Steel shops that cut and weld long plate need to move it between two bays without tying up the overhead crane. They need a battery-driven rail cart with a rack in which plates stand on edge. It runs in a trench, so people and trucks can cross the closed floor beside it. A crane sets the plates in from one side, and a pack sometimes swings against the rack. One operator walks with the cart and must be able to stop it from either end. If the normal slowing at the end of the track fails, the cart must still stop before the buffers.

The battery must come out with the cart on its rails and the rack in place. A dead cart must be towable. Work is indoors, among dust and scale.

The maker is a cart builder with a welding and machining shop. It has no press dies, and no floor borer that can machine a whole frame.

| Item | Target or limit |
|---|---|
| Volume | 30 a year |
| Payload | 5,000 kg of plate, 3 to 8 m long, up to 1.3 m high, set centrally along the cart |
| Knock on the rack | 2 kN sideways at the plates' top edge, at any upright |
| Track | 20 m of 18 kg/m rail, 90 mm high, 762 mm between centres |
| Shop floor | 500 mm above the rail; loaded deck within 10 mm of it |
| Width | 1,350 mm at most |
| Height above shop floor | 2.0 m at most |
| Working travel | 8 m at least |
| Speed | 18 m/min at least, never above 30 m/min |
| Supply and drive rating | 48 V, 1,500 W, to suit the plants' chargers and spares |
| Running time per charge | 4 h |
| Empty mass | 5 t at most, for the shop crane |

## Design

## What the plates ask of the cart

I allow 4,100 kg for the empty cart, so the gross mass is 9,100 kg and a wheel carries 9,100 × 9.81 / 4 = 22.3 kN on average. I take the side thrust of a wheel flange as just under a fifth of that, 4.3 kN.

The worst load for the frame is the shortest pack. Five tonnes over 3 m at mid-span, with the axles 6,400 apart, give 24.5 × (3.2 − 0.75) = 60 kN m. The cart's own weight adds 18, so each of two beams carries about 40 kN m on average.

## Choices that fix the layout

| Question | Chosen | Rejected, and why |
|---|---|---|
| Rack | One steep loading face, braced from behind | Two faces: the ridge would lie over the middle. That leaves 287 to the beam on either side, and a battery crate is 322 wide |
| Main beams | Deep between the wheels, shallow over them | Shallow throughout: about 7 mm sag, most of the 10 allowed |
| Drive | One motor, with a reducer between both wheels of an axle | A motor at each wheel: two brakes and two controllers that must agree |
| Battery | Four crates under deck hatches | One block: over 300 kg to lift past the rack |

The deck is 9,200 × 1,200. With 20 m of track, that leaves 10,000 from buffer to buffer.

## A rack that plates lean into

Twenty-one frames stand 450 apart, so a 3 m plate rests on at least six sleepers. Each then takes 8.2 kN. An 80 × 80 × 4 sleeper that spans the 582 between the middles of the inner webs sees 8.2 × 0.582 / 4 = 1.2 kN m, about 43 MPa.

The load posts lean 4°, and the foot of their loading face lies 20 left of the middle, which keeps the pack's weight between the rails. One rail would have to sink 762 × tan 4° = 53 mm before a leaning plate stood upright.

Back posts at 13° brace them. Seven frames are bolted to the deck, both end frames among them, and a head tube carries a knock from the others. The worst place is midway between two bolted frames 1,800 apart: 2 × 1.8 / 4 = 0.9 kN m, about 95 MPa in a 50 × 50 × 4 tube. S235 yields at 235. A loose end frame, 900 beyond the last bolted one, would bring 2 kN × 0.9 m = 1.8 kN m and about 190 MPa, a margin of only 1.2.

## Beams that make room for wheels

Each beam has two 8 mm webs 180 apart, a 10 mm lower flange and the 8 mm deck on top. Deck and flange lie 441 apart, so the chord force is 40 / 0.441 = 91 kN, or about 36 MPa in the deck beside a hatch and 41 in the flange. Sag under the payload is about 2 mm.

Over the wheels the webs are 235 deep, and 195 above the slots for the bolts' taps. With 8 m plates aboard, the overhang's (4.3 + 2.0) / 4 = 1.6 kN m per web gives 32 MPa there. The beam is open below at this point, so an arched rib and an outside gusset hold it square against side thrust. I estimate up to 140 MPa in the web, still to be tested.

## Wheels, axles and the line between them

The wheels are 300 on the tread. On the rail head's 26 mm flat, contact pressure is 0.418 × √(22,300 × 210,000 / (26 × 150)) = 460 MPa, so the treads are hardened to about 350 HB. Each wheel sits between two 22212 spherical roller bearings 182 apart. The axle sees 22.3 × 0.182 / 4 = 1.0 kN m from the weight and 4.3 × 0.15 / 2 = 0.3 from the flange's thrust, together about 56 MPa on the 62.5 left under the wheel's keyway. The outer bearing locates the axle, and the inner one floats.

All eight bearing pads and the reducer's seat are faced and reamed in one set-up of the welded frame. Round and diamond pins then locate the units without shims. This shop can't do that set-up, so the frame goes out for it.

## Pull, grip and stopping

| Travel drive | Value |
|---|---|
| Rolling, at 1.5 % of gross weight | 1.3 kN |
| Start to 345 mm/s in 1.5 s | 9,100 × 0.23 = 2.1 kN |
| Rated pull | 9.5 N m × 68.4 × 0.9 / 0.15 m = 3.9 kN |
| Grip of the driven axle at 0.15 | 3.0 kN empty, 6.7 kN loaded |

Three spur stages, 25:101, 17:73 and 17:67, give 68.4 to 1 and 20.7 m/min. The last pinion's teeth see 7.0 kN / (50 × 2.5 × 0.30) = 187 MPa at rated pull, and twice that at peak, which calls for case-hardened steel. The output shaft runs through the case, and a gear coupling at each end drives a wheel.

A limit switch meets a steel cam 970 before the buffer. The ramp takes 295, so the cart normally stops 675 short. If it doesn't, a second switch meets the same cam 450 later and drops the motor supply and the spring-applied brake. At the motor's free speed of 440 mm/s, grip allows 0.44² / (2 × 0.74) = 131 mm, plus 44 for a 0.1 s delay. That is 175 of the 520 left. On oily rails, with a third of the grip, it is 3 × 131 + 44 = 437. Cams 300 shorter would leave only 220.

## How thirty a year shapes the pieces

| Pieces | Material | Process, and what it asks |
|---|---|---|
| Decks, webs, flanges, ribs, panels, towing eyes | S235 | Laser-cut, some bent; welded |
| Rack tubes, cross beams | S235 tube and channel | Sawn; plain or mitred ends |
| Wheels | 42CrMo4 | Sand-cast, turned, hardened |
| Axle boxes | Ductile iron | Sand-cast; 1.5° draft, 3 mm stock |
| Reducer cases | Cast iron | Sand-cast; thick bosses chilled |
| Gears, pinion shafts | 16MnCr5 | Hobbed, case-hardened, ground |
| Axles, output shaft | C45 | Turned, keyed, ground |
| Bearing caps | S235 | Turned |
| Limit cams, battery trays, cabinet | S235 | Laser-cut and bent |

Motor, brake, couplings, bearings, seals, battery, controller, safety relay, scanners, lamps, rails and buffers are bought.

## Battery, wiring and grease

The 48 V, 180 Ah battery has four crates of 78 kg. Each hatch opening is 520 × 340 and lies between two sleepers, so a crate lifts straight out beside the rack's foot tube.

The cabinet sits behind the far panel, near the motor. It has no air slots, since they would let in dust and scale. An aluminium plate spreads the controller's heat over the steel back. Leads to the near end run in a steel conduit. Elsewhere, cables pass the cross beams in grommets and lie on round bars, clear of rails and cams. Steel grease lines lead from every axle box to nipples in deck slots.

## Building it and keeping it running

1. Weld the frame upside down on its deck, then machine pads and seat.
2. Weld the rack, clamp it on the frame, and drill lugs and deck together.
3. Paint both. Fit switches and cabinet.
4. Bolt on wheel units from below, then the drive, and join the couplings through the drive hatch and from below.
5. Hang the trays, fit the rack, lower the crates and close hatches and skirts.
6. Lift the cart on by four M24 eyes under a spreader frame.

A lever through the deck opens the brake for towing. Each end panel has a 15 mm towing eye, higher than the buffers and in line with a beam's web. The loaded cart rolls at 1.3 kN, but with the brake shut it drags at 6.7 + 0.7 = 7.4 kN. A rope at 15° to the track then bends the 8 mm web behind the eye by 7.4 × 0.26 × 0.041 = 0.08 kN m. With the pull itself, that is about 120 MPa over the eye's height of 70. The reducer's shaft seals are changed from outside with the case shut, but the coupling hubs must be pulled first.

## Does it meet the brief?

| Target | Verdict |
|---|---|
| 30 a year | Not shown: no piece needs a press die, but every frame is machined outside, and a shop that can take thirty a year has still to be found |
| 5,000 kg, plates 3 to 8 m by 1.3 m | Room met: sleepers span 9,080, posts rise about 1,520. Strength met by calculation in sleepers and beams, at up to 43 MPa against a yield of 235, but open in the webs over the wheels: their estimated 140 must be worked out in full and tested before release. Holding the plates on the open side is missed |
| 2 kN knock | Met by calculation: about 95 MPa at the worst place |
| Track | Met: 19.96 m long, 762 between centres |
| Deck at floor level | Met by calculation: 500, about 2 mm sag. The other 8 must cover the frame's weld distortion, which needs a tolerance on the drawing |
| Width | Met, 1,200 |
| Crossing beside the cart | Met on the cart's part: nothing stands out past its width. The trench's edges aren't in the model, and their gap to the deck must be agreed with the buyer |
| Height | Met, 1.74 m at the lamp over the rack |
| Travel | Met, 8.65 m between normal stops |
| Speed | Met, 20.7 m/min; 26.4 at free speed |
| 48 V, 1,500 W | Met: 24 cells of 2 V, and 9.5 N m at 1,500 rpm make 1,490 W. Whether the plants' charger plugs fit the socket must be asked |
| 4 h | To be tested: 80 % of 180 Ah gives 4.8 h at 30 A, but 3.8 h at a constant 38 A. If the buyer means 4 h at that full rating, the cells must grow to 38 × 4 / 0.8 = 190 Ah |
| Empty mass | Estimated at 4.1 t; to be weighed |
| Stop before the buffers | To be tested, on oily rails too: by calculation, a third of the grip takes 437 of the 520 mm left |
| Stop from either end | Missed: each end panel has a stop button, but they lie 275 and 96 below the shop floor. Beside the cart, the operator relies on the stop of the radio remote. Both buttons must move up to the rack's end frames, at hand height. Still to be worked out are closed boxes for their contacts, their reach from both sides, and covered ways for their leads past the end sleepers and, at the far end, into the cabinet |
| Dust and scale | To be tested: gears and bearings are sealed, and the cabinet has no air slots, so the controller's heat must be tested in it. Its cover and its joint with the panel need gaskets, which aren't in the model yet |
| Battery out, rack in place | Met, once the plates are off: a 322 × 237 crate has 366 × 270 free between foot tube, hatch edge and ledges |
| Towing | Met by calculation: the lever frees the brake while it is held, and the eye at each end bears the loaded cart's drag |

Weak spots I accept: the empty cart's wheels slip at about 3.0 kN, before the motor reaches even its rated pull. The far lamp stands 152 out from its panel. The alignment of the drive depends on an outside machine shop.

One I don't accept: only their lean holds the plates on the open side. Removable stakes in the sleepers must stand close against the pack before the crane lets go; their size has still to be worked out. So have their lean, the places of their holes for thick and thin packs, and the blow of a plate that tips against them.

The model that follows has neither the raised stop buttons nor the stakes, and I won't release it without both.

design.py (build123d, millimetres) builds the pieces and their assembly, and ends with product, the parts list, where each made piece names the folder of its shop programs. Its other words: bodies: what moves as one, the first standing still; joins: how the copies of a body hold; joints: a tree, each at 0 in the pose drawn; lifts_off: kept on by its weight, or free to be pulled out; stops: copies that meet at the end of a range; couples: gears, screws, belts and cables; cables: drawn only; order: each copy with the way it comes from, and how far; show: about six seconds of the product at work; stands: false if it is held, hung or bolted down; mounted: what a wall, door or bench holds; carries: the load of its use; yearly: how many are made in a year; spec: the ratings, loads, sizes and flows of such a product; drives: what moves each axis; tools: tool points with their payload. Part 1 of 5:

FILE: design.py
"""Battery rail transfer cart with an A-frame rack for plates that stand on edge.

x runs across the track, y along it, z up from the floor of the trench. The drive and the cabinet are at the far end, +y.
"""

import math

from build123d import *


# ---- Track: 18 kg/m light rail
GAUGE = 762  # between the rails' centres
RAIL_H, RAIL_HEAD, RAIL_FOOT, RAIL_WEB = 90, 40, 80, 10
RAIL_TOE, RAIL_HEEL = 7, 16  # the foot's thickness at its edge and at the web
TRAVEL = (-9300, 700)  # from buffer to buffer on 20 m of track; between its normal stops the cart runs 8650, 550 less than its own length
CLIP_PITCH, CLIP_FIRST, CLIP_COUNT, CLIP_ANCHOR = 1200, -13375, 16, 105
BUFFER_D, BUFFER_L, BUFFER_Z = 100, 60, 400
STOP_L, STOP_W, STOP_BOLT_Z, STOP_BOLTS = 300, 56, 38, (45, 125)  # a knock tips the stop about its heel, far behind the bolts
CAM_L, CAM_W, CAM_H, CAM_T, CAM_BEND, CAM_BOLT_Y, CAM_BOLT_Z = 1000, 60, 130, 4, 5, 400, 43
# The controller holds 345 mm/s, from which the relays' 0.1 s and a ramp of 1.5 s take 295. The limits allow for 440 mm/s,
# the motor's free speed on a charged battery: the ramp then takes 375, and the brake stops the loaded cart in 180, or in 440 on oily rails
CAM_LEAD = 970  # a switch meets its cam so far before the buffer, and stays on it
FINAL_LAG = 450  # the final limit meets the same cam so much later
SWITCH_YS = (2100, 2100 + FINAL_LAG)  # on the cart; the switch that leads toward an end is its working limit
CAM_YS = [y + end - math.copysign(CAM_LEAD - CAM_L / 2, end) for y, end in zip(SWITCH_YS, TRAVEL)]  # each lies between two rail clips

# ---- Body
LENGTH, WIDTH = 9200, 1200
PAYLOAD = 5000  # kg
DECK_Z, DECK_T = RAIL_H + 500, 8
UNDER_DECK = DECK_Z - DECK_T
HEM_Z = RAIL_H + 50  # lower edge of panels, skirts and beams
BODY_H = UNDER_DECK - HEM_Z
SET_BACK = 5  # of panels and skirts behind the deck's edge
PANEL_T, SKIRT_T = 6, 3
EDGE_BREAK = 0.25  # the cut edges of large pieces that a hand meets are dressed with a flap disc; small pieces are tumbled
PANEL_Y = LENGTH / 2 - SET_BACK
FRAME_END = PANEL_Y - PANEL_T
SKIRT_X = WIDTH / 2 - SET_BACK - SKIRT_T
BAY = 900  # pitch of cross beams and outriggers
CROSS_BEAMS = [k * BAY for k in (-4, -3, -2, -1, 1, 2, 3, 4)]
OUTRIGGERS = [k * BAY for k in range(-5, 6)]
END_DECK_L = LENGTH / 2 - 3 * BAY
END_DECK_Y = (LENGTH - END_DECK_L) / 2

# ---- Wheel units
AXLE_Y = 3200
TREAD_D, FLANGE_D, WHEEL_W, WHEEL_FLANGE = 300, 340, 100, 25  # the flanges have 7 of play to each rail
AXLE_Z = RAIL_H + TREAD_D / 2
WHEEL_HUB_D, WHEEL_RIM_D, WHEEL_WEB, WHEEL_BORE = 120, 240, 36, 70
BOX_AT = 90  # from the wheel's middle to each axle box and beam web
BOX_W, BOX_R, BOX_FOOT_L, BOX_FOOT_T, BOX_BOLT = 60, 80, 280, 30, 108
BOX_SPOT_D, BOX_SPOT = 38, 2  # spot faces under the bolt heads
PIN_D, PIN_L, BOX_PIN = 12, 32, 60  # a round pin and a diamond pin hold each box square to the track
LARGE_DIAMOND_L, PULL_THREAD = 30, 12  # the diamond pin takes up 0.14 in their distance either way
GREASE_X, GREASE_Y, GREASE_PITCH, GREASE_SLOT = 520, 3.25 * BAY, 40, (68, 28)  # each wheel is greased from the deck, between two sleepers
GREASE_BLOCK_W, GREASE_BLOCK_L, GREASE_BLOCK_T, GREASE_LINE_D = 50, 90, 20, 6
CAP_D, CAP_T, CAP_SPIGOT, CAP_CIRCLE = 156, 12, 12, 136
CAP_RELIEF = Vector(0, -43)  # a valve in each cap lets spent grease out at 0.2 bar; the seals bear 0.5
ROLLER_BEARING = (60, 110, 28)  # 22212
FLOAT = 2  # the inner bearing's room to each side
WHEEL_SEAL, CAP_SEAL = (70, 90, 10), (50, 72, 8)
BEARING_FIT, HUB_FIT, WHEEL_FIT, KEY_FIT = 0.012, 0.05, 0.08, 0.03  # interference: k6, s6, t6, P9
SPIGOT_PLAY = 0.05
STOCK, DRAFT, BLEND = 3, 1.5, 2.5  # machining stock, draft and inside radius of castings

# DIN 6885 keys: shaft, width, height, length, depth in the shaft, depth in the hub
WHEEL_KEY = (WHEEL_BORE, 20, 12, 80, 7.5, 4.9)
COUPLING_KEY = (42, 12, 8, 45, 5, 3.3)
OUTPUT_KEY = (52, 16, 10, 45, 6, 4.3)
THIRD_KEY = (32, 10, 8, 32, 5, 3.3)
SMALL_KEY = (19, 6, 6, 18, 3.5, 2.8)
FIRST_KEY = (*SMALL_KEY[:3], 40, *SMALL_KEY[4:])
BRAKE_KEY = (20, *SMALL_KEY[1:])
# DIN 471 circlips: shaft, groove, groove's width, thickness, ring's width
AXLE_CLIP, SMALL_CLIP, TAIL_CLIP = (60, 57, 2.15, 2, 5.8), (19, 18, 1.3, 1.2, 2.5), (20, 19, 1.3, 1.2, 2.6)

# ---- Box beams and what lies between them
WEB_T, FLANGE_T, FLANGE_W, FLANGE_BEND = 8, 10, 220, 16
INNER_X, OUTER_X = GAUGE / 2 - BOX_AT - WEB_T / 2, GAUGE / 2 + BOX_AT + WEB_T / 2
PAD_BAR, PAD_T, GUSSET_T, GUSSET_W, GUSSET_CLIP, BUFFER_PLATE_T = 30, 27, 12, 80, 8, 15
ARCH_W, ARCH_Z, ARCH_R = 2 * BOX_AT - BOX_W, AXLE_Z + FLANGE_D / 2 + 20, 20  # the opening of the rib over each wheel
WEB_Z, NOSE_Z = HEM_Z + FLANGE_T, AXLE_Z + BOX_R + PAD_T  # the webs' lower edge, between the wheels and beyond them
WEB_JOINT = 2025
RAMP_TOP, RAMP_ANGLE, RAMP_FLANGE = AXLE_Y - 180, 45, 250  # the beam rises to the wheel
RAMP_FOOT = RAMP_TOP - (NOSE_Z - WEB_Z) / math.tan(math.radians(RAMP_ANGLE))
NOSE_FROM = AXLE_Y + 190
RIB_W, CORNER_CLIP, RIB_HOLE = 2 * BOX_AT - WEB_T, 15, 80
CHANNEL_H, CHANNEL_W, CHANNEL_T = 160, 60, 8
CABLE_Z, CABLE_HOLE = UNDER_DECK - CHANNEL_H / 2, 25
PLUS_X, MINUS_X, LIMIT_X = 100, 60, -40  # cable lanes through the cross beams
GRID_H, GRID_T = 80, 8
CONDUIT_D, CONDUIT_T, CONDUIT_L, CONDUIT_X = 32, 2, 3650, -262
CONDUIT_Z = UNDER_DECK - CHANNEL_H - CONDUIT_D / 2
CABLE_BAR_D, CABLE_BAR_Z, NEAR_BAR_Z = 16, CABLE_Z - 15, CONDUIT_Z - 17  # in the open bays the cables lie on round bars, and are tied to each
DRIVE_BAR_YS, NEAR_BAR_YS, SWITCH_BAR = (3740, 3990, 4240), (-3800, -4080, -4360), -12
RISER_Y = 4 * BAY + 60  # the motor's leads rise behind the last cross beam
CABLE_LUG_W, CABLE_LUG_REACH = 50, 30
BRAKE_LUG_XS, BRAKE_LUG_Y, BRAKE_LUG_Z = (395, 300), 3620, NOSE_Z - FLANGE_T - CABLE_LUG_REACH  # under the right beam
FAR_LUG_X, FAR_LUG_Y = INNER_X - CABLE_LUG_REACH, 4420  # beside the cabinet, for the far lamp and scanner
OUTRIGGER_T, OUTRIGGER_BEND, OUTRIGGER_H, OUTRIGGER_FLANGE, OUTRIGGER_AT = 6, 8, 412, 100, 56
OUTRIGGER_W = SKIRT_X - OUTER_X
SKIRT_SCREW_Y, SKIRT_SCREW_ZS, SKIRT_GAP = 20, (230, 500), 2
SKIRT_SCREWS = [(y, z - HEM_Z) for y in (SKIRT_SCREW_Y, BAY + SKIRT_SCREW_Y, 2 * BAY - SKIRT_SCREW_Y) for z in SKIRT_SCREW_ZS]  # from a skirt's inner end
END_SKIRT_L = FRAME_END - 3 * BAY
HATCH_W, HATCH_L, HATCH_GAP = 520, 340, 2
CRATE_YS, DRIVE_HATCH_Y = [k * BAY / 4 for k in (-3, -1, 1, 3)], 3.75 * BAY
HATCH_YS = [*CRATE_YS, DRIVE_HATCH_Y]  # between the sleepers: one over each crate of the battery, one over the drive
HATCH_SCREWS = [(x, y) for y in (-150, 150) for x in (-225, 225)]
LEDGE_L, LEDGE_W, LEDGE_T, LEDGE_Y = 540, 50, 10, 160
LIFT_BLOCK, LIFT_BLOCK_H, LIFT_Y = 60, 50, 2475
LIFT_X = OUTER_X + LIFT_BLOCK / 2
HANGER_T, HANGER_LOW = 20, 125
SEAT_PLATE, SEAT_T, SEAT_ENDS, SEAT_LOW, SEAT_STEP, SEAT_TOP = 20, 15, (-100, 190), 20, 105, 185  # the reducer's seat, from the axle
SEAT_PIN, SEAT_BORE = PIN_D + 0.012, PIN_D - 0.01  # m6 in M7: the reducer's two pins stay tight in its seat

# ---- Rack
FRAMES, FRAME_PITCH = 21, 450
FRAME_YS = [(k - FRAMES // 2) * FRAME_PITCH for k in range(FRAMES)]
TUBE, SLEEPER_WALL, POST_WALL, TUBE_CAP_T = 80, 4, 3, 3
FOOT_TUBE_WALL, FOOT_TUBE_X = 5, -146
HEAD_TUBE, HEAD_TUBE_WALL, HEAD_TUBE_AT = 50, 4, 1410  # along the load post
LONG_TUBE_L = 4560  # two lengths meet over the middle sleeper; the outer ends stay open, and are deburred
SLEEPER_L, SLEEPER_TOP = WIDTH - 2 * TUBE_CAP_T, DECK_Z + TUBE
LOAD_LEAN, LOAD_POST_L, LOAD_POST_X = -4, 1520, -60
BACK_LEAN = 13
BACK_POST_X = -SLEEPER_L / 2 + TUBE / 2 / math.cos(math.radians(BACK_LEAN))
BACK_POST_TOP = HEAD_TUBE_AT - HEAD_TUBE / 2 - TUBE_CAP_T
BACK_POST_L = (BACK_POST_TOP - (BACK_POST_X - LOAD_POST_X) * math.sin(math.radians(LOAD_LEAN))) / math.cos(math.radians(BACK_LEAN - LOAD_LEAN))
RUNG_ZS = (1060, 1480)
VENT_D = 5
LUG_L, LUG_W, LUG_T, LUG_X, LUG_BOLT = 90, 80, 12, 535, 90  # beside the sleepers
# The welded rack is clamped on the welded frame, and each hole is drilled through lug and deck together, before both are painted
LUG_SLEEPERS = [(FRAME_YS[0], 1), (-4 * BAY, 1), (-2 * BAY, 1), (0, 1), (2 * BAY, -1), (4 * BAY, 1), (FRAME_YS[-1], -1)]  # y, and the side that the lugs lie on

# ---- Reducer. Its z runs along the axle from the joint of the case. The machined joints and the motor's flange take flange sealant;
# 1.2 l of oil stand 15 under the axle in both cases, at the level plug. All three gears dip, and so do the balls of the output's and
# the second shaft's bearings. The third shaft lies above the oil, so its bearings are sealed and greased for life
STAGE_1, STAGE_2, STAGE_3 = (1.5, 25, 101), (2, 17, 73), (2.5, 17, 67)  # module, pinion, gear
CENTRES_1, CENTRES_2, CENTRES_3 = (m * (a + b) / 2 for m, a, b in (STAGE_1, STAGE_2, STAGE_3))
RATIO = math.prod(b / a for _, a, b in (STAGE_1, STAGE_2, STAGE_3))
BACKLASH = 0.06  # times the module, off each tooth
FOLD = -52  # the second shaft lies below the line of the other two
OUTPUT_AT, THIRD_AT = Vector(0, 0), Vector(CENTRES_3, 0)
SECOND_AT = THIRD_AT + Vector(CENTRES_2, 0).rotate(Axis.Z, FOLD)
CASE_TILT = -math.degrees(math.atan2(SECOND_AT.Y, SECOND_AT.X))  # brings second shaft and motor level with the axle
MOTOR_Y = SECOND_AT.length + CENTRES_1
OUTPUT_BEARING, THIRD_BEARING, SECOND_BEARING = (50, 90, 20), (30, 62, 16), (20, 47, 14)  # 6210, 6206-2RS, 6204
OUTPUT_SEAL = (48, 62, 8)  # two a side, fitted and renewed from outside over a sleeve that covers the keyway; the bearing passes clear of their track
LIP_LEAD_DROP, LIP_LEAD_L, SEAL_LEAD_L, SEAL_LEAD_ANGLE = 3.5, 4, 1.5, 30  # DIN 3760 lead-ins of shaft and seat
END_PLAY = 0.1
CASE_ROOM, CASE_WALL, CASE_FACE, CASE_PAD = 50, 8, 92, 76
SEAL_FLOOR = CASE_FACE - SEAL_LEAD_L - 2 * OUTPUT_SEAL[2]
CASE_ROOMS = [(OUTPUT_AT, 90), (SECOND_AT, 28), (THIRD_AT, 79)]
BOLT_BOSS_R, BOLT_BOSS_H, DOWEL_BOSS_H, DOWEL_D, DOWEL_L = 11, 59, 26, 8, 24
# Each joint has one round dowel and one diamond pin, whose lands stand across the line between the two:
# it takes up 0.09 in their distance either way, and still holds the angle
DIAMOND_PLAY, DIAMOND_LAND, DIAMOND_FLANK = 0.04, 1.5, 30
DIAMOND_FIT = 0.02  # its shank is p6 in H7, so that it can't turn
PASSAGE_D = 38  # round the second shaft, between the two cases
PRIMARY_FLOOR, PRIMARY_H, MOTOR_PLATE_T = 12, 50, 20
MOTOR_PLATE_STOCK = 2.5  # a side: it is cut from 25 plate
PRIMARY_ROOMS = [(Vector(0, 0), 82), (Vector(CENTRES_1, 0), 30)]
PRIMARY_COUNTERBORE = 12.5
GEAR_3_Z, PINION_3_Z, GEAR_2_Z, PINION_2_Z, GEAR_1_Z, PINION_1_Z = (-44, 6), (-47, 9), (9, 39), (6, 42), (100, 120), (99, 121)
GEAR_1_HUB, SECOND_END, DRAW_THREAD = 76, 123.5, 16
OUTPUT_END = 147
COUPLING_FROM, COUPLING_L, COUPLING_FLANGE, COUPLING_CIRCLE = 95, 75, 12, 114
COUPLING_JOINT = COUPLING_FROM + COUPLING_L
PLUG_D, PLUG_PITCH, PLUG_BOSS = 16, 1.5, 66


def around(centre, radius, *angles):
    """Points on a circle."""
    return [centre + Vector(radius, 0).rotate(Axis.Z, a) for a in angles]


CASE_SCREWS = [*around(OUTPUT_AT, 100, 115, 155, 205, 255), Vector(72, -105), *around(THIRD_AT, 89, 30, 80), *around(SECOND_AT, 38, -50 - CASE_TILT)]
CASE_DOWELS = [*around(OUTPUT_AT, 100, 230), *around(THIRD_AT, 89, 55)]
HANGER_BOLTS = [*around(OUTPUT_AT, 76, 115, 45), *around(THIRD_AT, 62, 10)]
HANGER_PINS = [THIRD_AT, *around(OUTPUT_AT, 80, 80)]
CASE_DRAIN, CASE_FILLER = Vector(-16, -71), Vector(28, 66)
PRIMARY_SCREWS, PRIMARY_DOWELS = around(Vector(), 38, -50, 110, 210), around(Vector(), 38, 160, -115)
PLATE_SCREWS = [*around(Vector(), 92, 72, 145, 215, 288), *around(Vector(CENTRES_1, 0), 40, -35, 35)]
PLATE_DOWELS = around(Vector(), 92, 110, 260)
PLATE_PLUGS = [Vector(-40, -52), Vector(-62, -8), Vector(-40, 52)]  # drain, level, filler

# ---- Motor with an IEC B5 flange, and its brake
MOTOR_FACE = CASE_PAD + PRIMARY_H + MOTOR_PLATE_T
MOTOR_D, MOTOR_L, MOTOR_SHAFT_L = 140, 250, 50
MOTOR_FLANGE_D, MOTOR_FLANGE_T, MOTOR_SPIGOT_D, MOTOR_SPIGOT_L = 200, 12, 130, 3.5
SHIELD_RELIEF = 2  # the end shield and its seal lie so far behind the shaft's shoulder, which the pinion bears on
MOTOR_SCREWS = around(Vector(), 165 / 2, 45, 135, 225, 315)
MOTOR_BOX_X, MOTOR_BOX_Z, MOTOR_SWITCH_Y = 110, 90, -22  # outer face and middle of the terminal box, and its small gland
MOTOR_NM, MOTOR_RPM, EFFICIENCY = 9.5, 1500, 0.9
PULL, SPEED = round(MOTOR_NM * RATIO * EFFICIENCY / (TREAD_D / 2000)), round(MOTOR_RPM / RATIO / 60 * math.pi * TREAD_D)  # N, mm/s
BRAKE_D, BRAKE_L, BRAKE_FLANGE, BRAKE_DISC, BRAKE_PLATE, BRAKE_GAP, BRAKE_HUB_D, BRAKE_HUB_L = 128, 57.4, 9, 9, 7, 0.2, 34, 20
BRAKE_SCREWS = around(Vector(), 112 / 2, 90, 210, 330)
BRAKE_LEAD_Z, BRAKE_LEAD_ANGLE, FAN_Z, FAN_L, COWL_LAP, COWL_L, COWL_T = 36, -30, 67, 20, 24, 125, 1
SPLINES, SPLINE_ROOT, SPLINE_W, SPLINE_PLAY = 16, 31, 3, 0.05  # the disc floats on its hub
TAIL_FACES = [(BRAKE_FLANGE + BRAKE_HUB_L, 1), (FAN_Z, -1), (FAN_Z + FAN_L, 1)]  # z and way of the faces that a circlip holds: the hub's back, and both of the fan's
YOKE_Z, YOKE_W, YOKE_T, YOKE_GAP, YOKE_PIN, YOKE_LUG, RELEASE_ANGLE = 40, 14, 3, 1.5, 8, 32, 5  # the brake's hand release
LEVER_T, LEVER_ARM, LEVER_ARM_Y, LEVER_W, LEVER_X, LEVER_TOP = 8, 16, 85, 20, 80, 420  # from the yoke's pivot
LEVER_SCREWS, LEVER_SLOT, LEVER_SLOT_X = (-8, 8), (60, 14), 96
RELEASE_AT = Vector(MOTOR_FACE + MOTOR_L + YOKE_Z, AXLE_Y + MOTOR_Y, AXLE_Z)

# ---- Battery: four crates of six cells, 78 kg each. A crate lifts straight out through its hatch, beside the rack's foot tube
CELL_W, CELL_L, CELL_H, CELL_COLUMNS, CELL_ROWS, CELL_POST = 77, 158, 318, 2, 3, 40.5
BATTERY_X, BATTERY_WALL, BATTERY_H = 77, 3, 360
BATTERY_W, BATTERY_L = CELL_COLUMNS * CELL_L + 2 * BATTERY_WALL, CELL_ROWS * CELL_W + 2 * BATTERY_WALL
POST_Z = BATTERY_WALL + CELL_H + 4  # where the links lie
TRAY_Z, TRAY_T, TRAY_W, TRAY_L, TRAY_H, TRAY_FLANGE, TRAY_BEND = 170, 5, 380, 760, 80, 55, 6  # passes between the beams' flanges
TRAY_YS, TRAY_CRATES = (-BAY / 2, BAY / 2), (-BAY / 4, BAY / 4)
BEARER_W, BEARER_T, BEARER_Y = 40, 20, TRAY_L / 2 + 35
TRAY_BOLTS = [(x, y) for y in (-BEARER_Y, BEARER_Y) for x in (-150, 0, 150)]
BATTERY_FUSE_L = 35  # from the plus post to its lead
BATTERY_Z = TRAY_Z + TRAY_T
ROD_X, ROD_Y, ROD_L, BAR_W, BAR_T = 170, CELL_W / 2, 400, 30, 8  # the bar lies between two rows of vent caps
BAR_L = 2 * ROD_X + 22
GUIDE_T, GUIDE_W, GUIDE_AT, GUIDE_PLAY = 8, 24, 110, 0.5  # welded against a crate, with a shim between
CONNECTOR_AT, CONNECTOR_BRACKET_T = Vector(-205, 620, 444), 8  # the battery's plug, under the far one of its hatches
CONNECTOR_W, CONNECTOR_L, CONNECTOR_H, CONNECTOR_LAP, CONNECTOR_POLES = 55, 80, 25, 25, 28.6
CONNECTOR_SCREWS = [(side * CONNECTOR_POLES / 2, 50) for side in (-1, 1)]

# ---- Fittings on the end panels; x to the right as one faces the panel
SCANNER_X, SCANNER_Z, SCANNER_W, SCANNER_H, SCANNER_DEPTH = -226, 280, 82, 70, 65
SCANNER_SCREWS = [(-25, -40), (25, -40)]
SHELF_W, SHELF_L, SHELF_T = 90, 60, 5
STOP_BUTTON_Z, STOP_BUTTON_HOLE = 315, 22.3
FAR_LAMP_X, FAR_LAMP_Z = -230, 480
TOW_EYE_L, TOW_EYE_W, TOW_EYE_T, TOW_EYE_HOLE, TOW_EYE_REACH, TOW_EYE_Z = 65, 70, 15, 27, 35, 520  # higher than the buffers, and beside them
SWITCH_X, SWITCH_Z, SWITCH_BRACKET_Z, SWITCH_BRACKET_T = 215, HEM_Z, 170, 6

# ---- The near lamp stands over the rack, behind the plane of the load, and shows all round
LAMP_X, LAMP_REACH, LAMP_Z, LAMP_SHELF_W, LAMP_SHELF_T = -215, 80, 2175, 135, 6
LAMP_SCREWS, LAMP_GLAND_D, LAMP_GLAND_L = [(0, -62), (0, 62)], 12, 16
POST_BACK = FRAME_YS[0] + TUBE / 2  # the face of the first load post that carries shelf and conduit
LAMP_CONDUIT_FROM, LAMP_CONDUIT_L, LAMP_GROMMET_Y = 80, 1300, POST_BACK + 30

# ---- Cabinet behind the far panel. Places count from its middle
CABINET_X, CABINET_Z = 45, 362
CABINET_W, CABINET_H, CABINET_D, CABINET_T, CABINET_FLANGE, CABINET_BEND = 440, 380, 220, 2, 28, 2
CABINET_SCREWS = [(x, y) for y in (-206, 206) for x in (-180, 0, 180)]
DOOR_W, DOOR_H, DOOR_Y, COVER_LAP, COVER_T = 390, 240, -52, 22, 2
COVER_SCREWS = [(x, DOOR_Y + y) for x in (-206, 206) for y in (-105, 0, 105)]
MOUNT_W, MOUNT_H, MOUNT_T, MOUNT_Y = 410, 275, 6, -40
MOUNT_SCREWS = [(x, y) for x in (-195, 195) for y in (-20, -168)]
ENTRY_Y, ENTRY_W, ENTRY_H, ENTRY_T, ENTRY_X = CABLE_Z - CABINET_Z, 330, 30, 7, 0
ENTRY_SCREWS = [(x, y) for x in (-176, 176) for y in (-14, 14)]
POWER_D, SIGNAL_D, WIRE_D = 9, 6, 4  # 16 mm2 single cores, sheathed control cables, inner wiring
ENTRIES = {  # cable: x in the entry plate, diameter
    "plus": (-CABINET_X - PLUS_X, POWER_D), "minus": (-CABINET_X - MINUS_X, POWER_D), "motor 1": (-80, POWER_D), "motor 2": (-55, POWER_D),
    **{name: (18 * k - 34, SIGNAL_D) for k, name in enumerate((
        "brake", "motor switch", "far lamp", "far scanner", "far final", "far limit", "near limit", "near final", "near lamp", "near stop", "near scanner"))},
}
FOOT_T = 5  # feet and flanges of the bought units, for M4 x 10
UNITS = {  # on the mounting plate: middle, body, screws
    "Motor controller": ((-95, -110), (160, 120, 55), [(x, y) for x in (-88, 88) for y in (-40, 40)]),
    "Main fuse": ((-140, 50), (90, 30, 25), [(-53, 0), (53, 0)]),
    "Control fuse": ((70, -12), (60, 22, 25), [(-38, 0), (38, 0)]),
    "Contactor": ((-30, 22), (50, 60, 55), [(0, -38), (0, 38)]),
    "Converter": ((70, 55), (90, 60, 35), [(-53, 0), (53, 0)]),
    "Receiver": ((-135, -8), (66, 56, 35), [(-41, 0), (41, 0)]),
    "Safety relay": ((165, 25), (45, 76, 111), [(0, -46), (0, 46)]),
}
TERMINALS = {  # on those units, from their middles: power studs, then sockets
    "Motor controller": ({"B+": (-65, 42), "B-": (-30, 42), "M1": (5, 42), "M2": (40, 42)}, {"key": (55, 5), "control": (55, -25)}),
    "Main fuse": ({"fuse in": (-30, 0), "fuse out": (30, 0)}, {}),
    "Control fuse": ({}, {"control in": (-15, 0), "control out": (15, 0)}),
    "Contactor": ({"line": (-14, 15), "load": (14, 15)}, {"coil": (0, -18)}),
    "Converter": ({}, {"48 V": (-28, 15), "24 V": (28, -15)}),
    "Receiver": ({}, {"commands": (18, -18), "aerial": (18, 18)}),
    "Safety relay": ({}, {"channels": (0, 28), "outputs": (0, -28)}),
}
STUD_H, SOCKET_H, HEADER_H = 12, 6, 8
DEVICE_Y, DEVICE_SCREW, DEVICE_DEPTH = 132, 32, 45
AERIAL_DEPTH = 12  # the whole stub stands outside; only its coaxial socket passes the panel
DEVICES = {  # x, body's diameter, depth behind the panel's outer face
    "Charging socket": (-175, 44, DEVICE_DEPTH), "Isolator": (-100, 44, DEVICE_DEPTH), "Charge gauge": (70, 52, DEVICE_DEPTH),
    "Handset socket": (135, 28, DEVICE_DEPTH), "Aerial": (185, 16, AERIAL_DEPTH),
}
FAR_STOP_X = -20
BOARD_AT, BOARD_W, BOARD_H, BOARD_T, BOARD_HOLE, STANDOFF_H = (102, -103), 180, 130, 1.6, 3.2, 10
BOARD_SCREWS = [(x, y) for x in (-83, 0, 83) for y in (-45, 45)]
BOARD_PLUGS = {  # x, y, poles
    "supply": (-66, 40, 2), "outputs": (24, 40, 6), "channels": (58, 40, 7),
    "receiver": (-68, 57, 9), "charger": (-43, 57, 2), "motor switch": (-32, 57, 2), "far stop": (-17, 57, 4),
    "control": (10, 57, 8), "handset": (48, 57, 10), "near stop": (78, 57, 4),
    "coil": (-76, -57, 4), "brake": (-57, -57, 4), "far lamp": (-41, -57, 2), "far scanner": (-21, -57, 6), "far final": (-1, -57, 2), "far limit": (11, -57, 2),
    "near limit": (23, -57, 2), "near final": (35, -57, 2), "near lamp": (47, -57, 2), "near scanner": (68, -57, 6),
}

# ---- ISO fasteners and their holes
HEXAGON = {4: (7, 2.8, 3.2), 8: (13, 5.3, 6.8), 10: (16, 6.4, 8.4), 16: (24, 10, 14.8), 20: (30, 12.5, 18)}  # across flats, head, nut
LOCK_NUT = {4: 5, 8: 9.2, 10: 11.4, 16: 19.6, 20: 24}  # height over the nylon insert
WASHER, PLUG_RING = (10.5, 20, 2), (16.2, 20, 1.5)  # bore, outside, thickness: ISO 7089 M10, DIN 7603
SOCKET_HEAD = {3: (5.5, 2.5), 4: (7, 3), 6: (10, 5), 8: (13, 6)}  # head, key
PITCH = {3: 0.5, 4: 0.7, 6: 1, 8: 1.25, 10: 1.5, 16: 2, 20: 2.5, 24: 3}
CLEAR = {4: 4.5, 6: 6.6, 8: 9, 10: 11, 16: 17.5, 20: 22, 24: 26}
COUNTERSUNK_HEAD = 17.92  # ISO 10642 M8

UP = (Align.CENTER, Align.CENTER, Align.MIN)
DOWN = (Align.CENTER, Align.CENTER, Align.MAX)
FLIP = Rot(180, 0, 0)


# ======== Sketches and features that many pieces share


def tan(degrees):
    return math.tan(math.radians(degrees))


def hull(circles):
    """The taut outline round circles (centre, radius), which are listed anticlockwise."""
    pairs = list(zip(circles, circles[1:] + circles[:1]))
    normals = [math.degrees(math.atan2(b.Y - a.Y, b.X - a.X) - math.acos((r - s) / (b - a).length)) for (a, r), (b, s) in pairs]
    with BuildSketch() as outline:
        with BuildLine():
            for ((a, r), (b, s)), before, after in zip(pairs, normals[-1:] + normals, normals):
                ThreePointArc(*around(a, r, before, before + (after - before) % 360 / 2, after))
                Line(*around(a, r, after), *around(b, s, after))
        make_face()
    return outline.sketch


def stepped(start, steps, edge=0.5, inside=False):
    """The (r, z) line of a shaft or bore from its steps (diameter, z of the step's end), with its outer corners chamfered."""
    line, way = [], -1 if inside else 1
    for k, (d, end) in enumerate(steps):
        drops = [way * (d - steps[j][0]) / 2 if 0 <= j < len(steps) else edge for j in (k - 1, k + 1)]
        first, last = (edge if drop >= edge else 0 for drop in drops)
        line += [(d / 2 - way * first, start), (d / 2, start + first), (d / 2, end - last), (d / 2 - way * last, end)]
        start = end
    return list(dict.fromkeys(line))


def half_section(outside, bore=None):
    """Half of a turned piece's section, from the lines of its outside and its bore."""
    bore = bore or [(0, outside[0][1]), (0, outside[-1][1])]
    with BuildSketch(Plane.XZ) as section:
        Polygon(*dict.fromkeys(outside + bore[::-1]), align=None)
    return section.sketch


def symmetric(half):
    return [*[(-x, y) for x, y in reversed(half)], *half]


def bent_strip(plane, points, thickness, radius):
    """The section of a bent sheet whose middle runs through points."""
    with BuildSketch(plane) as section:
        with BuildLine():
            FilletPolyline(*points, radius=radius + thickness / 2)
        trace(line_width=thickness)
    return section.sketch


def dressed(blank):
    """Breaks the edges round both faces of a plate, or both ends of a tube. Round holes stay as they are."""
    with BuildPart() as piece:
        add(blank)
        wires = [wire for face in piece.faces().filter_by(Axis.Z) for wire in face.wires() if len(wire.edges()) > 1]
        chamfer([edge for wire in wires for edge in wire.edges()], EDGE_BREAK)
    return piece.part


def dressed_strip(blank, strip):
    """Breaks the edges along both sides, across both ends and round the openings of a bent strip."""
    plane, points = strip[:2]
    with BuildPart() as piece:
        add(blank)
        sides = piece.faces().filter_by(plane).sort_by(SortBy.AREA)[-2:]
        ends = [piece.faces().sort_by_distance(plane.from_local_coords(Vector(points[k])))[0] for k in (0, -1)]
        openings = [wire for face in piece.faces() for wire in face.inner_wires() if len(wire.edges()) > 1]
        chamfer(ShapeList([*sides, *ends, *openings]).edges(), EDGE_BREAK)
    return piece.part


def tapped(d, depth, run_out=3):
    """A blind tapped hole down from z = 0: the thread, and some pitches of core hole under it."""
    with BuildPart() as hole:
        Cylinder(d / 2, depth, align=DOWN)
        Cylinder(core_drill(d) / 2, depth + run_out * PITCH[d], align=DOWN)
    return hole.part


def core_drill(d):
    return round(d - PITCH[d] + 0.001, 1)


def key_seat(key, z):
    """The floor of a keyway that faces +x, with the key's middle at z."""
    return Plane(origin=(key[0] / 2 - key[4], 0, z), x_dir=(0, 0, 1), z_dir=(1, 0, 0))


def key_outline(key, z):
    with BuildSketch(key_seat(key, z)) as outline:
        SlotOverall(key[3], key[1] - KEY_FIT)
    return outline.sketch


def hub_keyway(key):
    with BuildSketch() as slot:
        Rectangle(key[0] / 2 + key[5], key[1], align=(Align.MIN, Align.CENTER))
    return slot.sketch


def tip_diameter(module, teeth):
    return module * (teeth + 2)


def tooth_gaps(module, teeth, z):
    """The gaps of a 20 degree involute gear that has a tooth on +x."""
    pitch = module * teeth / 2
    base, root, tip = pitch * math.cos(math.radians(20)), pitch - 1.25 * module, pitch + 1.1 * module

    def involute(r):
        angle = math.acos(base / r)
        return math.tan(angle) - angle

    def flank(r):
        """Half the angle of the gap at radius r."""
        return (math.pi / 2 + BACKLASH) * module / (2 * pitch) + involute(max(r, base)) - involute(pitch)

    low = max(base, root + 0.4 * module)
    side = [Vector(r, 0).rotate(Axis.Z, math.degrees(flank(r))) for r in (low + (tip - low) * k / 4 for k in range(5))]
    foot = Vector(root, module * (math.pi / 4 + BACKLASH / 2 - 1.25 * tan(20)) * root / pitch)
    with BuildSketch() as gap:
        with BuildLine():
            dedendum = ThreePointArc(*side[:3])
            ThreePointArc(*side[2:])
            TangentArc(side[0], foot, tangent=-(dedendum % 0))
            Line(side[-1], (tip + module, 0))
            mirror(about=Plane.XZ)
            Line(foot, (foot.X, -foot.Y))
        make_face()
    return [Pos(0, 0, z) * Rot(0, 0, (k + 0.5) * 360 / teeth) * gap.face() for k in range(teeth)]


# ======== Frame


def deck_plate(length, bolt_y, hatch_ys=()):
    with BuildPart() as deck:
        with BuildSketch():
            Rectangle(WIDTH, length)
            with Locations((-LUG_X, bolt_y), (LUG_X, bolt_y)):
                Circle(CLEAR[20] / 2, mode=Mode.SUBTRACT)
            for y in hatch_ys:
                with Locations((0, y)):
                    RectangleRounded(HATCH_W, HATCH_L, 20, mode=Mode.SUBTRACT)
        extrude(amount=DECK_T)
    return deck.part


def make_battery_deck():
    return dressed(deck_plate(2 * BAY, LUG_BOLT, hatch_ys=CRATE_YS))


def make_middle_deck():
    with BuildPart() as deck:
        add(deck_plate(2 * BAY, -LUG_BOLT))
        with Locations((-LIFT_X, LIFT_Y - 2 * BAY), (LIFT_X, LIFT_Y - 2 * BAY)):
            Hole(CLEAR[24] / 2)  # over the lifting blocks
    return dressed(deck.part)


def end_deck(bolt_y, hatch_ys=()):
    with BuildPart() as deck:
        add(deck_plate(END_DECK_L, bolt_y - END_DECK_Y, [y - END_DECK_Y for y in hatch_ys]))
        with BuildSketch():
            with Locations((-GREASE_X, GREASE_Y - END_DECK_Y), (GREASE_X, GREASE_Y - END_DECK_Y)):
                SlotOverall(*GREASE_SLOT, rotation=90)  # over the grease nipples
            with Locations(*[(side * LUG_X, FRAME_YS[-1] - LUG_BOLT - END_DECK_Y) for side in (-1, 1)]):
                Circle(CLEAR[20] / 2)  # for the bolts of the rack's end frame
        extrude(amount=DECK_T, mode=Mode.SUBTRACT)
    return deck.part


def make_front_deck():
    with BuildPart() as deck:
        add(end_deck(4 * BAY - LUG_BOLT))
        with Locations((-LOAD_POST_X, -LAMP_GROMMET_Y - END_DECK_Y)):
            Hole(CABLE_HOLE / 2)  # for the lamp's lead
    return dressed(deck.part)


def make_drive_deck():
    with BuildPart() as deck:
        add(end_deck(4 * BAY + LUG_BOLT, [DRIVE_HATCH_Y]))
        with BuildSketch():
            with Locations((RELEASE_AT.X + LEVER_SLOT_X, RELEASE_AT.Y + LEVER_T - END_DECK_Y)):
                RectangleRounded(*LEVER_SLOT, 3)  # for the brake's lever
        extrude(amount=DECK_T, mode=Mode.SUBTRACT)
    return dressed(deck.part)


def make_middle_web():
    with BuildPart() as web:
        Box(WEB_JOINT, UNDER_DECK - WEB_Z, WEB_T, align=UP)
    return web.part


def make_end_web():
    """Deep between the wheels and shallow beyond them. The origin lies on the axle."""
    corners = [(WEB_JOINT, WEB_Z), (RAMP_FOOT, WEB_Z), (RAMP_TOP, NOSE_Z), (FRAME_END, NOSE_Z), (FRAME_END, UNDER_DECK), (WEB_JOINT, UNDER_DECK)]
    with BuildPart() as web:
        with BuildSketch() as flat:
            Polygon(*[(y - AXLE_Y, z - AXLE_Z) for y, z in corners], align=None)
            fillet(flat.vertices().group_by(Axis.Y)[0].sort_by(Axis.X)[-1], FLANGE_BEND)
            with Locations((-BOX_BOLT, NOSE_Z - AXLE_Z), (BOX_BOLT, NOSE_Z - AXLE_Z)):
                SlotOverall(80, 44, rotation=90, mode=Mode.SUBTRACT)  # room for the tap over each bolt
        extrude(amount=WEB_T)
    return web.part


def make_middle_flange():
    with BuildPart() as flange:
        Box(FLANGE_W, 2 * BAY, FLANGE_T, align=UP)
    return dressed(flange.part)


KNEE = Vector(FLANGE_T / 2 * tan(RAMP_ANGLE / 2), FLANGE_T / 2)
END_FLANGE = (Plane.YZ, [(BAY - RAMP_FOOT, KNEE.Y), KNEE, *around(KNEE, RAMP_FLANGE, RAMP_ANGLE)], FLANGE_T, FLANGE_BEND)


def end_flange_blank():
    """Bent up along the ramp of the webs. The origin lies under the ramp's foot."""
    with BuildPart() as flange:
        extrude(bent_strip(*END_FLANGE), amount=FLANGE_W / 2, both=True)
    return flange.part


def make_end_flange():
    return dressed_strip(end_flange_blank(), END_FLANGE)


def make_nose_flange():
    with BuildPart() as flange:
        Box(FLANGE_W, FRAME_END - NOSE_FROM, FLANGE_T, align=UP)
    return dressed(flange.part)


def beam_rib(height):
    with BuildPart() as rib:
        with BuildSketch() as flat:
            Rectangle(RIB_W, height)
            chamfer(flat.vertices(), CORNER_CLIP)  # clears the long seams, and vents the box
            Circle(RIB_HOLE / 2, mode=Mode.SUBTRACT)
        extrude(amount=WEB_T / 2, both=True)
    return rib.part


def make_beam_rib():
    return beam_rib(UNDER_DECK - WEB_Z)


def make_nose_rib():
    return beam_rib(UNDER_DECK - NOSE_Z)


def make_buffer_plate():
    """Closes a beam behind the end panel, where the buffer strikes."""
    with BuildPart() as plate:
        with BuildSketch() as flat:
            Rectangle(RIB_W, UNDER_DECK - NOSE_Z)
            chamfer(flat.vertices(), CORNER_CLIP)
        extrude(amount=-BUFFER_PLATE_T)
    return plate.part


def make_pad_gusset():
    """Leads the side thrust of a wheel's flange from the outer pad up to the wheel's rib and the deck."""
    foot, height = (BOX_W - WEB_T) / 2, UNDER_DECK - NOSE_Z
    with BuildPart() as gusset:
        with BuildSketch() as flat:
            Polygon((0, 0), (foot, 0), (GUSSET_W, height - 20), (GUSSET_W, height), (0, height), align=None)
            chamfer(flat.vertices().group_by(Axis.X)[0], GUSSET_CLIP)
        extrude(amount=GUSSET_T / 2, both=True)
    return gusset.part


def make_wheel_rib():
    """Arches over a wheel from pad to pad, in line with the gusset, and keeps the open beam square under the flange's side thrust."""
    with BuildPart() as rib:
        with BuildSketch() as flat:
            Rectangle(RIB_W, UNDER_DECK - NOSE_Z, align=(Align.CENTER, Align.MIN))
            chamfer(flat.vertices(), GUSSET_CLIP)
            RectangleRounded(ARCH_W, 2 * (ARCH_Z - NOSE_Z), ARCH_R, mode=Mode.SUBTRACT)
        extrude(amount=GUSSET_T / 2, both=True)
    return rib.part


def make_bearing_pad():
    """All eight are faced to one plane and reamed for their pins in one set-up of the welded frame, which puts the wheels square and in line."""
    with BuildPart() as pad:
        Box(BOX_W, BOX_FOOT_L, PAD_T, align=UP)
        with GridLocations(0, 2 * BOX_BOLT, 1, 2):
            Hole(20 / 2)
        with GridLocations(0, 2 * BOX_PIN, 1, 2):
            Cylinder(PIN_D / 2, PIN_L / 2 + 1, align=UP, mode=Mode.SUBTRACT)
    return pad.part


def make_grease_block():
    """Lies under a slot of the deck. Each hole takes a nipple from above and a line's union from below."""
    with BuildPart() as block:
        Box(GREASE_BLOCK_W, GREASE_BLOCK_L, GREASE_BLOCK_T, align=DOWN)
        with GridLocations(0, GREASE_PITCH, 1, 2):
            Hole(8 / 2)  # M8 x 1
    return block.part


def make_cross_beam():
    """A channel along x, with its back on z = 0."""
    with BuildPart() as beam:
        Box(2 * INNER_X, CHANNEL_H, CHANNEL_W, align=UP)
        with Locations((0, 0, CHANNEL_T)):
            Box(2 * INNER_X, CHANNEL_H - 2 * CHANNEL_T, CHANNEL_W, align=UP, mode=Mode.SUBTRACT)
        with Locations((PLUS_X, 0), (MINUS_X, 0), (LIMIT_X, 0)):
            Hole(CABLE_HOLE / 2)
    return beam.part


def make_grid_bar():
    with BuildPart() as bar:
        Box(GRID_T, BAY - CHANNEL_W, GRID_H, align=DOWN)
    return bar.part


OUTRIGGER_KNEE = Vector(OUTRIGGER_W - OUTRIGGER_T / 2, OUTRIGGER_T / 2)
OUTRIGGER = (Plane.XZ, [(0, OUTRIGGER_KNEE.Y), OUTRIGGER_KNEE, (OUTRIGGER_KNEE.X, OUTRIGGER_FLANGE)], OUTRIGGER_T, OUTRIGGER_BEND)


def make_outrigger():
    """Carries the deck's edge and, on its flange, the skirts. The origin is its upper inner corner."""
    with BuildPart() as outrigger:
        extrude(bent_strip(*OUTRIGGER), amount=OUTRIGGER_H, dir=(0, -1, 0))
        with BuildSketch():
            Polygon(*outrigger_outline(OUTRIGGER_W), align=None)
        extrude(amount=OUTRIGGER_FLANGE, mode=Mode.INTERSECT)
        with Locations(*[Location(at, (0, 90, 0)) for at in outrigger_holes()]):
            Hole(6 / 2, OUTRIGGER_T)
    return outrigger.part


def outrigger_outline(width):
    return [(0, -CORNER_CLIP), (0, -170), (70, -OUTRIGGER_H), (width, -OUTRIGGER_H), (width, 0), (CORNER_CLIP, 0)]


def outrigger_holes():
    return [(OUTRIGGER_W, z - UNDER_DECK, OUTRIGGER_AT + y) for z in SKIRT_SCREW_ZS for y in (-SKIRT_SCREW_Y, SKIRT_SCREW_Y)]


def conduit(length):
    with BuildPart() as tube:
        Cylinder(CONDUIT_D / 2, length)
        Hole(CONDUIT_D / 2 - CONDUIT_T)
    return tube.part


def make_conduit():
    return conduit(CONDUIT_L)


def make_cable_bar():
    with BuildPart() as bar:
        Cylinder(CABLE_BAR_D / 2, 2 * INNER_X)
    return bar.part


def make_cable_lug():
    """Holds a grommet, whose middle is the origin. Its foot lies toward +y."""
    with BuildPart() as lug:
        with BuildSketch():
            Circle(CABLE_LUG_W / 2)
            Rectangle(CABLE_LUG_W, CABLE_LUG_REACH, align=(Align.CENTER, Align.MIN))
            Circle(CABLE_HOLE / 2, mode=Mode.SUBTRACT)
        extrude(amount=CHANNEL_T)
    return lug.part


def make_lifting_block():
    """Takes a DIN 580 M24 eye bolt. The empty cart is lifted on a spreader frame, whose four legs hang upright between the rack's frames."""
    with BuildPart() as block:
        Box(LIFT_BLOCK, LIFT_BLOCK, LIFT_BLOCK_H, align=DOWN)
        Hole(24 / 2)
    return block.part


def make_hatch_ledge():
    with BuildPart() as ledge:
        Box(LEDGE_L, LEDGE_W, LEDGE_T, align=DOWN)
        with Locations(*ledge_holes()):
            Hole(8 / 2)
    return ledge.part


def ledge_holes():
    return [(x, y - LEDGE_Y) for x, y in HATCH_SCREWS if y > 0]


def make_hatch():
    with BuildPart() as hatch:
        with BuildSketch():
            RectangleRounded(HATCH_W - 2 * HATCH_GAP, HATCH_L - 2 * HATCH_GAP, 20 - HATCH_GAP)
            with GridLocations(160, 130, 3, 2):
                SlotOverall(110, 18, mode=Mode.SUBTRACT)  # finger holes, which also let the battery's gas out
        extrude(amount=-DECK_T)
        with Locations(*HATCH_SCREWS):
            CounterSinkHole(CLEAR[8] / 2, COUNTERSUNK_HEAD / 2, counter_sink_angle=90)
    return dressed(hatch.part)


def make_drive_hanger():
    """Spans the drive's bay, and carries the reducer's seat. The origin lies on the axle."""
    near, far = 3 * BAY + CHANNEL_W / 2 - AXLE_Y, 4 * BAY - CHANNEL_W / 2 - AXLE_Y
    knee, top = UNDER_DECK - CHANNEL_H - AXLE_Z + 10, UNDER_DECK - AXLE_Z - 30
    with BuildPart() as hanger:
        with BuildSketch():
            Polygon((near, knee), (SEAT_ENDS[0] - 20, HANGER_LOW), (SEAT_ENDS[1] + 20, HANGER_LOW), (far, knee), (far, top), (near, top), align=None)
        extrude(amount=HANGER_T)
    return hanger.part


def on_seat(points):
    """Points of the reducer's case, as they lie on its seat."""
    return [at.rotate(Axis.Z, CASE_TILT) + (0, 0, SEAT_T) for at in points]


def seat_blank():
    with BuildPart() as blank:
        with BuildSketch():
            with Locations((SEAT_ENDS[0], SEAT_LOW)):
                Rectangle(SEAT_ENDS[1] - SEAT_ENDS[0], SEAT_TOP - SEAT_LOW, align=Align.MIN)
            Circle(42, mode=Mode.SUBTRACT)  # round the coupling's hub
        extrude(amount=SEAT_PLATE)
    return blank.part


def make_drive_seat():
    """Lapped on the hanger. Its face and holes are cut in the same set-up as the bearing pads, and two pins hold the reducer
    on the line of the driven axles, where the origin lies."""
    with BuildPart() as plate:
        add(seat_blank())
        with Locations((SEAT_ENDS[0], SEAT_LOW, SEAT_T)):
            Box(SEAT_ENDS[1] - SEAT_ENDS[0], SEAT_STEP - SEAT_LOW, SEAT_PLATE, align=Align.MIN, mode=Mode.SUBTRACT)
        with Locations(*on_seat(HANGER_BOLTS)):
            Hole(CLEAR[16] / 2)
        with Locations(*on_seat(HANGER_PINS)):
            Hole(SEAT_BORE / 2)
    return plate.part


TRAY_RIM = Vector((TRAY_L - TRAY_T) / 2, TRAY_H - TRAY_T / 2)
TRAY = (Plane.YZ, symmetric([(TRAY_RIM.X, TRAY_T / 2), (TRAY_RIM.X, TRAY_RIM.Y), (TRAY_L / 2 + TRAY_FLANGE, TRAY_RIM.Y)]), TRAY_T, TRAY_BEND)


def battery_tray_blank():
    """A hat section that hangs under two bearers, and carries two crates."""
    with BuildPart() as tray:
        extrude(bent_strip(*TRAY), amount=TRAY_W / 2, both=True)
        extrude(tray_openings(), amount=TRAY_T, mode=Mode.SUBTRACT)
        with Locations(*TRAY_BOLTS):
            Hole(12 / 2)
    return tray.part


def make_battery_tray():
    return dressed_strip(battery_tray_blank(), TRAY)


def make_tray_bearer():
    with BuildPart() as bearer:
        Box(2 * INNER_X, BEARER_W, BEARER_T, align=UP)
        with Locations(*bearer_holes()):
            Hole(10 / 2)
    return bearer.part


def bearer_holes():
    return [(BATTERY_X + x, 0) for x, y in TRAY_BOLTS if y > 0]


def tray_openings():
    with BuildSketch() as openings:
        with Locations(*[(0, y) for y in TRAY_CRATES]):
            with GridLocations(0, 120, 1, 2):
                SlotOverall(160, 30)  # air and drainage
            with Locations((-ROD_X, ROD_Y), (ROD_X, ROD_Y)):
                Circle(CLEAR[8] / 2)
    return openings.sketch


def make_battery_guide():
    """Stands on the tray, and leads a crate down to its place beside x = 0."""
    with BuildPart() as guide:
        with BuildSketch():
            Polygon((0, 0), (GUIDE_W, 0), (GUIDE_W, 25), (18, 60), (8, 60), (0, 42), align=None)
        extrude(amount=GUIDE_T / 2, both=True)
    return guide.part


def make_battery_bar():
    with BuildPart() as bar:
        Box(BAR_L, BAR_W, BAR_T, align=UP)
        with GridLocations(2 * ROD_X, 0, 2, 1):
            Hole(CLEAR[8] / 2)
    return bar.part


def make_connector_bracket():
    """Stands out from the left beam. The origin lies under the mouth of the battery's socket."""
    with BuildPart() as bracket:
        with BuildSketch() as flat:
            with Locations((-INNER_X - CONNECTOR_AT.X, 0)):
                Rectangle(INNER_X + CONNECTOR_AT.X + 35, CONNECTOR_L, align=Align.MIN)
            fillet(flat.vertices().group_by(Axis.X)[-1], 10)
        extrude(amount=-CONNECTOR_BRACKET_T)
        with Locations(*CONNECTOR_SCREWS):
            Hole(6 / 2)
    return bracket.part


def make_switch_bracket():
    with BuildPart() as bracket:
        with BuildSketch():
            Circle(35)
            Rectangle(INNER_X - SWITCH_X, 70, align=(Align.MIN, Align.CENTER))
            Circle(30.5 / 2, mode=Mode.SUBTRACT)  # for an M30 proximity switch
        extrude(amount=SWITCH_BRACKET_T)
    return bracket.part


def end_panel(stop_button):
    """The outer face is z = 0, and y counts from the floor."""
    with BuildPart() as panel:
        with BuildSketch():
            with Locations((0, HEM_Z + BODY_H / 2)):
                Rectangle(WIDTH, BODY_H)
            with Locations((SCANNER_X, SCANNER_Z + SCANNER_H / 2)):
                RectangleRounded(SCANNER_W + 4, SCANNER_H + 4, 3, mode=Mode.SUBTRACT)
            with Locations(stop_button):
                Circle(STOP_BUTTON_HOLE / 2, mode=Mode.SUBTRACT)
        extrude(amount=-PANEL_T)
    return panel.part


def make_front_panel():
    return dressed(end_panel((0, STOP_BUTTON_Z)))

def make_rear_panel():
    with BuildPart() as panel:
        add(end_panel((CABINET_X + FAR_STOP_X, CABINET_Z + DEVICE_Y)))
        with BuildSketch(Plane.XY.move(Pos(CABINET_X, CABINET_Z))):  # the cabinet's opening and controls
            with Locations((0, DOOR_Y)):
                RectangleRounded(DOOR_W, DOOR_H, 10)
            for x, d, _ in DEVICES.values():
                with Locations((x, DEVICE_Y)):
                    Circle(d / 2 + 0.25)
        with BuildSketch():
            with Locations((FAR_LAMP_X, FAR_LAMP_Z)):
                Circle(LAMP_GLAND_D / 2 + 1)
        extrude(amount=-PANEL_T, mode=Mode.SUBTRACT)
        for d, places in rear_panel_threads().items():
            with Locations(*places):
                Hole(d / 2)
    return dressed(panel.part)


def device_screws():
    return [(x, DEVICE_Y + y) for x, *_ in DEVICES.values() for y in (-DEVICE_SCREW, DEVICE_SCREW)]


def rear_panel_threads():
    large, small = ([(CABINET_X + x, CABINET_Z + y) for x, y in places] for places in (CABINET_SCREWS + COVER_SCREWS, device_screws()))
    return {6: large, 4: small + [(FAR_LAMP_X + x, FAR_LAMP_Z + y) for x, y in LAMP_SCREWS]}


def make_scanner_shelf():
    """Its top is z = 0, and y counts outward from the panel's outer face."""
    with BuildPart() as shelf:
        with BuildSketch():
            with Locations((0, -PANEL_T - SHELF_L / 2)):
                Rectangle(SHELF_W, SHELF_L)
            with Locations(*SCANNER_SCREWS):
                Circle(5 / 2, mode=Mode.SUBTRACT)
        extrude(amount=-SHELF_T)
    return shelf.part


def make_towing_eye():
    """Stands on the end panel in line with a beam's web. x counts outward from the panel's outer face."""
    with BuildPart() as eye:
        with BuildSketch() as flat:
            Rectangle(TOW_EYE_L, TOW_EYE_W, align=(Align.MIN, Align.CENTER))
            fillet(flat.vertices().group_by(Axis.X)[-1], 20)
            with Locations((TOW_EYE_REACH, 0)):
                Circle(TOW_EYE_HOLE / 2, mode=Mode.SUBTRACT)
        extrude(amount=TOW_EYE_T / 2, both=True)
    return eye.part


def skirt(length):
    with BuildPart() as sheet:
        with BuildSketch():
            with Locations((length / 2, BODY_H / 2)):
                Rectangle(length - SKIRT_GAP, BODY_H)
            with Locations(*SKIRT_SCREWS):
                Circle(7 / 2, mode=Mode.SUBTRACT)
        extrude(amount=SKIRT_T / 2, both=True)
    return dressed(sheet.part)


def make_middle_skirt():
    return skirt(2 * BAY)


def make_end_skirt():
    return skirt(END_SKIRT_L)


# ======== Rack


def square_tube(size, wall, length, start=0, end=0):
    """Cold-formed tube along z from 0, with its ends mitred across x."""
    with BuildPart() as tube:
        with BuildSketch(Plane.XY.offset(-size)):
            RectangleRounded(size, size, 2 * wall)
            RectangleRounded(size - 2 * wall, size - 2 * wall, wall, mode=Mode.SUBTRACT)
        extrude(amount=length + 2 * size)
        split(bisect_by=Plane(origin=(0, 0, 0), z_dir=(-tan(start), 0, 1)), keep=Keep.TOP)
        split(bisect_by=Plane(origin=(0, 0, length), z_dir=(-tan(end), 0, 1)), keep=Keep.BOTTOM)
    return tube.part


def rung_ends(z):
    """Where the middle of a rung at height z meets the back post and the load post."""
    return [x + (z - SLEEPER_TOP) * tan(lean) + side * TUBE / 2 / math.cos(math.radians(lean)) for x, lean, side in ((BACK_POST_X, BACK_LEAN, 1), (LOAD_POST_X, LOAD_LEAN, -1))]


# size, wall, length, mitres
SLEEPER = (TUBE, SLEEPER_WALL, SLEEPER_L)
LOAD_POST = (TUBE, POST_WALL, LOAD_POST_L, LOAD_LEAN)
BACK_POST = (TUBE, POST_WALL, BACK_POST_L, BACK_LEAN, BACK_LEAN - LOAD_LEAN)
LOWER_RUNG, UPPER_RUNG = ((TUBE, POST_WALL, rung_ends(z)[1] - rung_ends(z)[0], -BACK_LEAN, -LOAD_LEAN) for z in RUNG_ZS)
FOOT_RAIL = (TUBE, FOOT_TUBE_WALL, LONG_TUBE_L)
HEAD_RAIL = (HEAD_TUBE, HEAD_TUBE_WALL, LONG_TUBE_L)


def make_sleeper():
    return square_tube(*SLEEPER)


def make_load_post():
    return square_tube(*LOAD_POST)


def make_back_post():
    return square_tube(*BACK_POST)


def rung(sizes):
    with BuildPart() as tube:
        add(square_tube(*sizes))
        with Locations(Location((TUBE / 2, 0, sizes[2] / 2), (0, 90, 0))):
            Hole(VENT_D / 2, 2 * POST_WALL)  # vent for welding, in the underside
    return tube.part


def make_lower_rung():
    return rung(LOWER_RUNG)


def make_upper_rung():
    return rung(UPPER_RUNG)


def make_foot_tube():
    return dressed(square_tube(*FOOT_RAIL))


def make_head_tube():
    return dressed(square_tube(*HEAD_RAIL))


def make_tube_cap():
    with BuildPart() as cap:
        with BuildSketch():
            RectangleRounded(TUBE, TUBE, 2 * SLEEPER_WALL)
            Circle(3 / 2, mode=Mode.SUBTRACT)  # vent for welding
        extrude(amount=TUBE_CAP_T)
    return cap.part


def make_rack_lug():
    """The origin lies on its bolt, and the sleeper toward -y."""
    with BuildPart() as lug:
        with BuildSketch() as flat:
            with Locations((0, TUBE / 2 - LUG_BOLT + LUG_L / 2)):
                Rectangle(LUG_W, LUG_L)
            fillet(flat.vertices().group_by(Axis.Y)[-1], 20)
            Circle(CLEAR[20] / 2, mode=Mode.SUBTRACT)
        extrude(amount=LUG_T)
    return lug.part


def make_lamp_shelf():
    """The origin lies under the lamp, and the load post toward -y."""
    with BuildPart() as shelf:
        with BuildSketch() as flat:
            with Locations((LAMP_REACH - LAMP_SHELF_W / 2, 0)):
                Rectangle(LAMP_SHELF_W, 2 * LAMP_REACH)
            fillet(flat.vertices().sort_by_distance((LAMP_REACH, -LAMP_REACH))[1:], 20)
            Circle(LAMP_GLAND_D / 2 + 1, mode=Mode.SUBTRACT)
        extrude(amount=-LAMP_SHELF_T)
        with Locations(*LAMP_SCREWS):
            Hole(4 / 2)
    return shelf.part


def make_lamp_conduit():
    return conduit(LAMP_CONDUIT_L)


# ======== Wheel units. z runs outward along the axle from the wheel's middle

BEARING_IN = BOX_AT - ROLLER_BEARING[2] / 2  # the locating bearing's inner face
BEARING_OUT = BOX_AT + ROLLER_BEARING[2] / 2
STUB_FROM = COUPLING_JOINT + COUPLING_L - GAUGE / 2  # where the coupling's hub ends
STUB_SEAT = OUTPUT_END - COUPLING_FROM
STUB_KEY_Z, OUTPUT_KEY_Z = STUB_FROM - STUB_SEAT / 2, COUPLING_FROM + STUB_SEAT / 2
AXLE_STEPS = [
    (ROLLER_BEARING[0] + BEARING_FIT, -BEARING_IN - FLOAT),
    (WHEEL_SEAL[0] - 0.04, -WHEEL_W / 2 - 7),
    (WHEEL_BORE + 8, -WHEEL_W / 2),
    (WHEEL_BORE + WHEEL_FIT, WHEEL_W / 2),
    (WHEEL_SEAL[0] - 0.04, BEARING_IN),
    (ROLLER_BEARING[0] + BEARING_FIT, BEARING_OUT + 7),
]
AXLE_FROM = -BEARING_OUT - FLOAT - 7
IDLE_AXLE = stepped(AXLE_FROM, AXLE_STEPS, 0.8)
DRIVEN_AXLE = stepped(STUB_FROM - STUB_SEAT, [(COUPLING_KEY[0] + HUB_FIT, STUB_FROM), (CAP_SEAL[0], AXLE_FROM), *AXLE_STEPS], 0.8)
AXLE_GROOVES = [-BEARING_OUT - FLOAT - AXLE_CLIP[2], BEARING_OUT]  # each groove's lower wall

FLANGE_FACE = WHEEL_FLANGE - WHEEL_W / 2
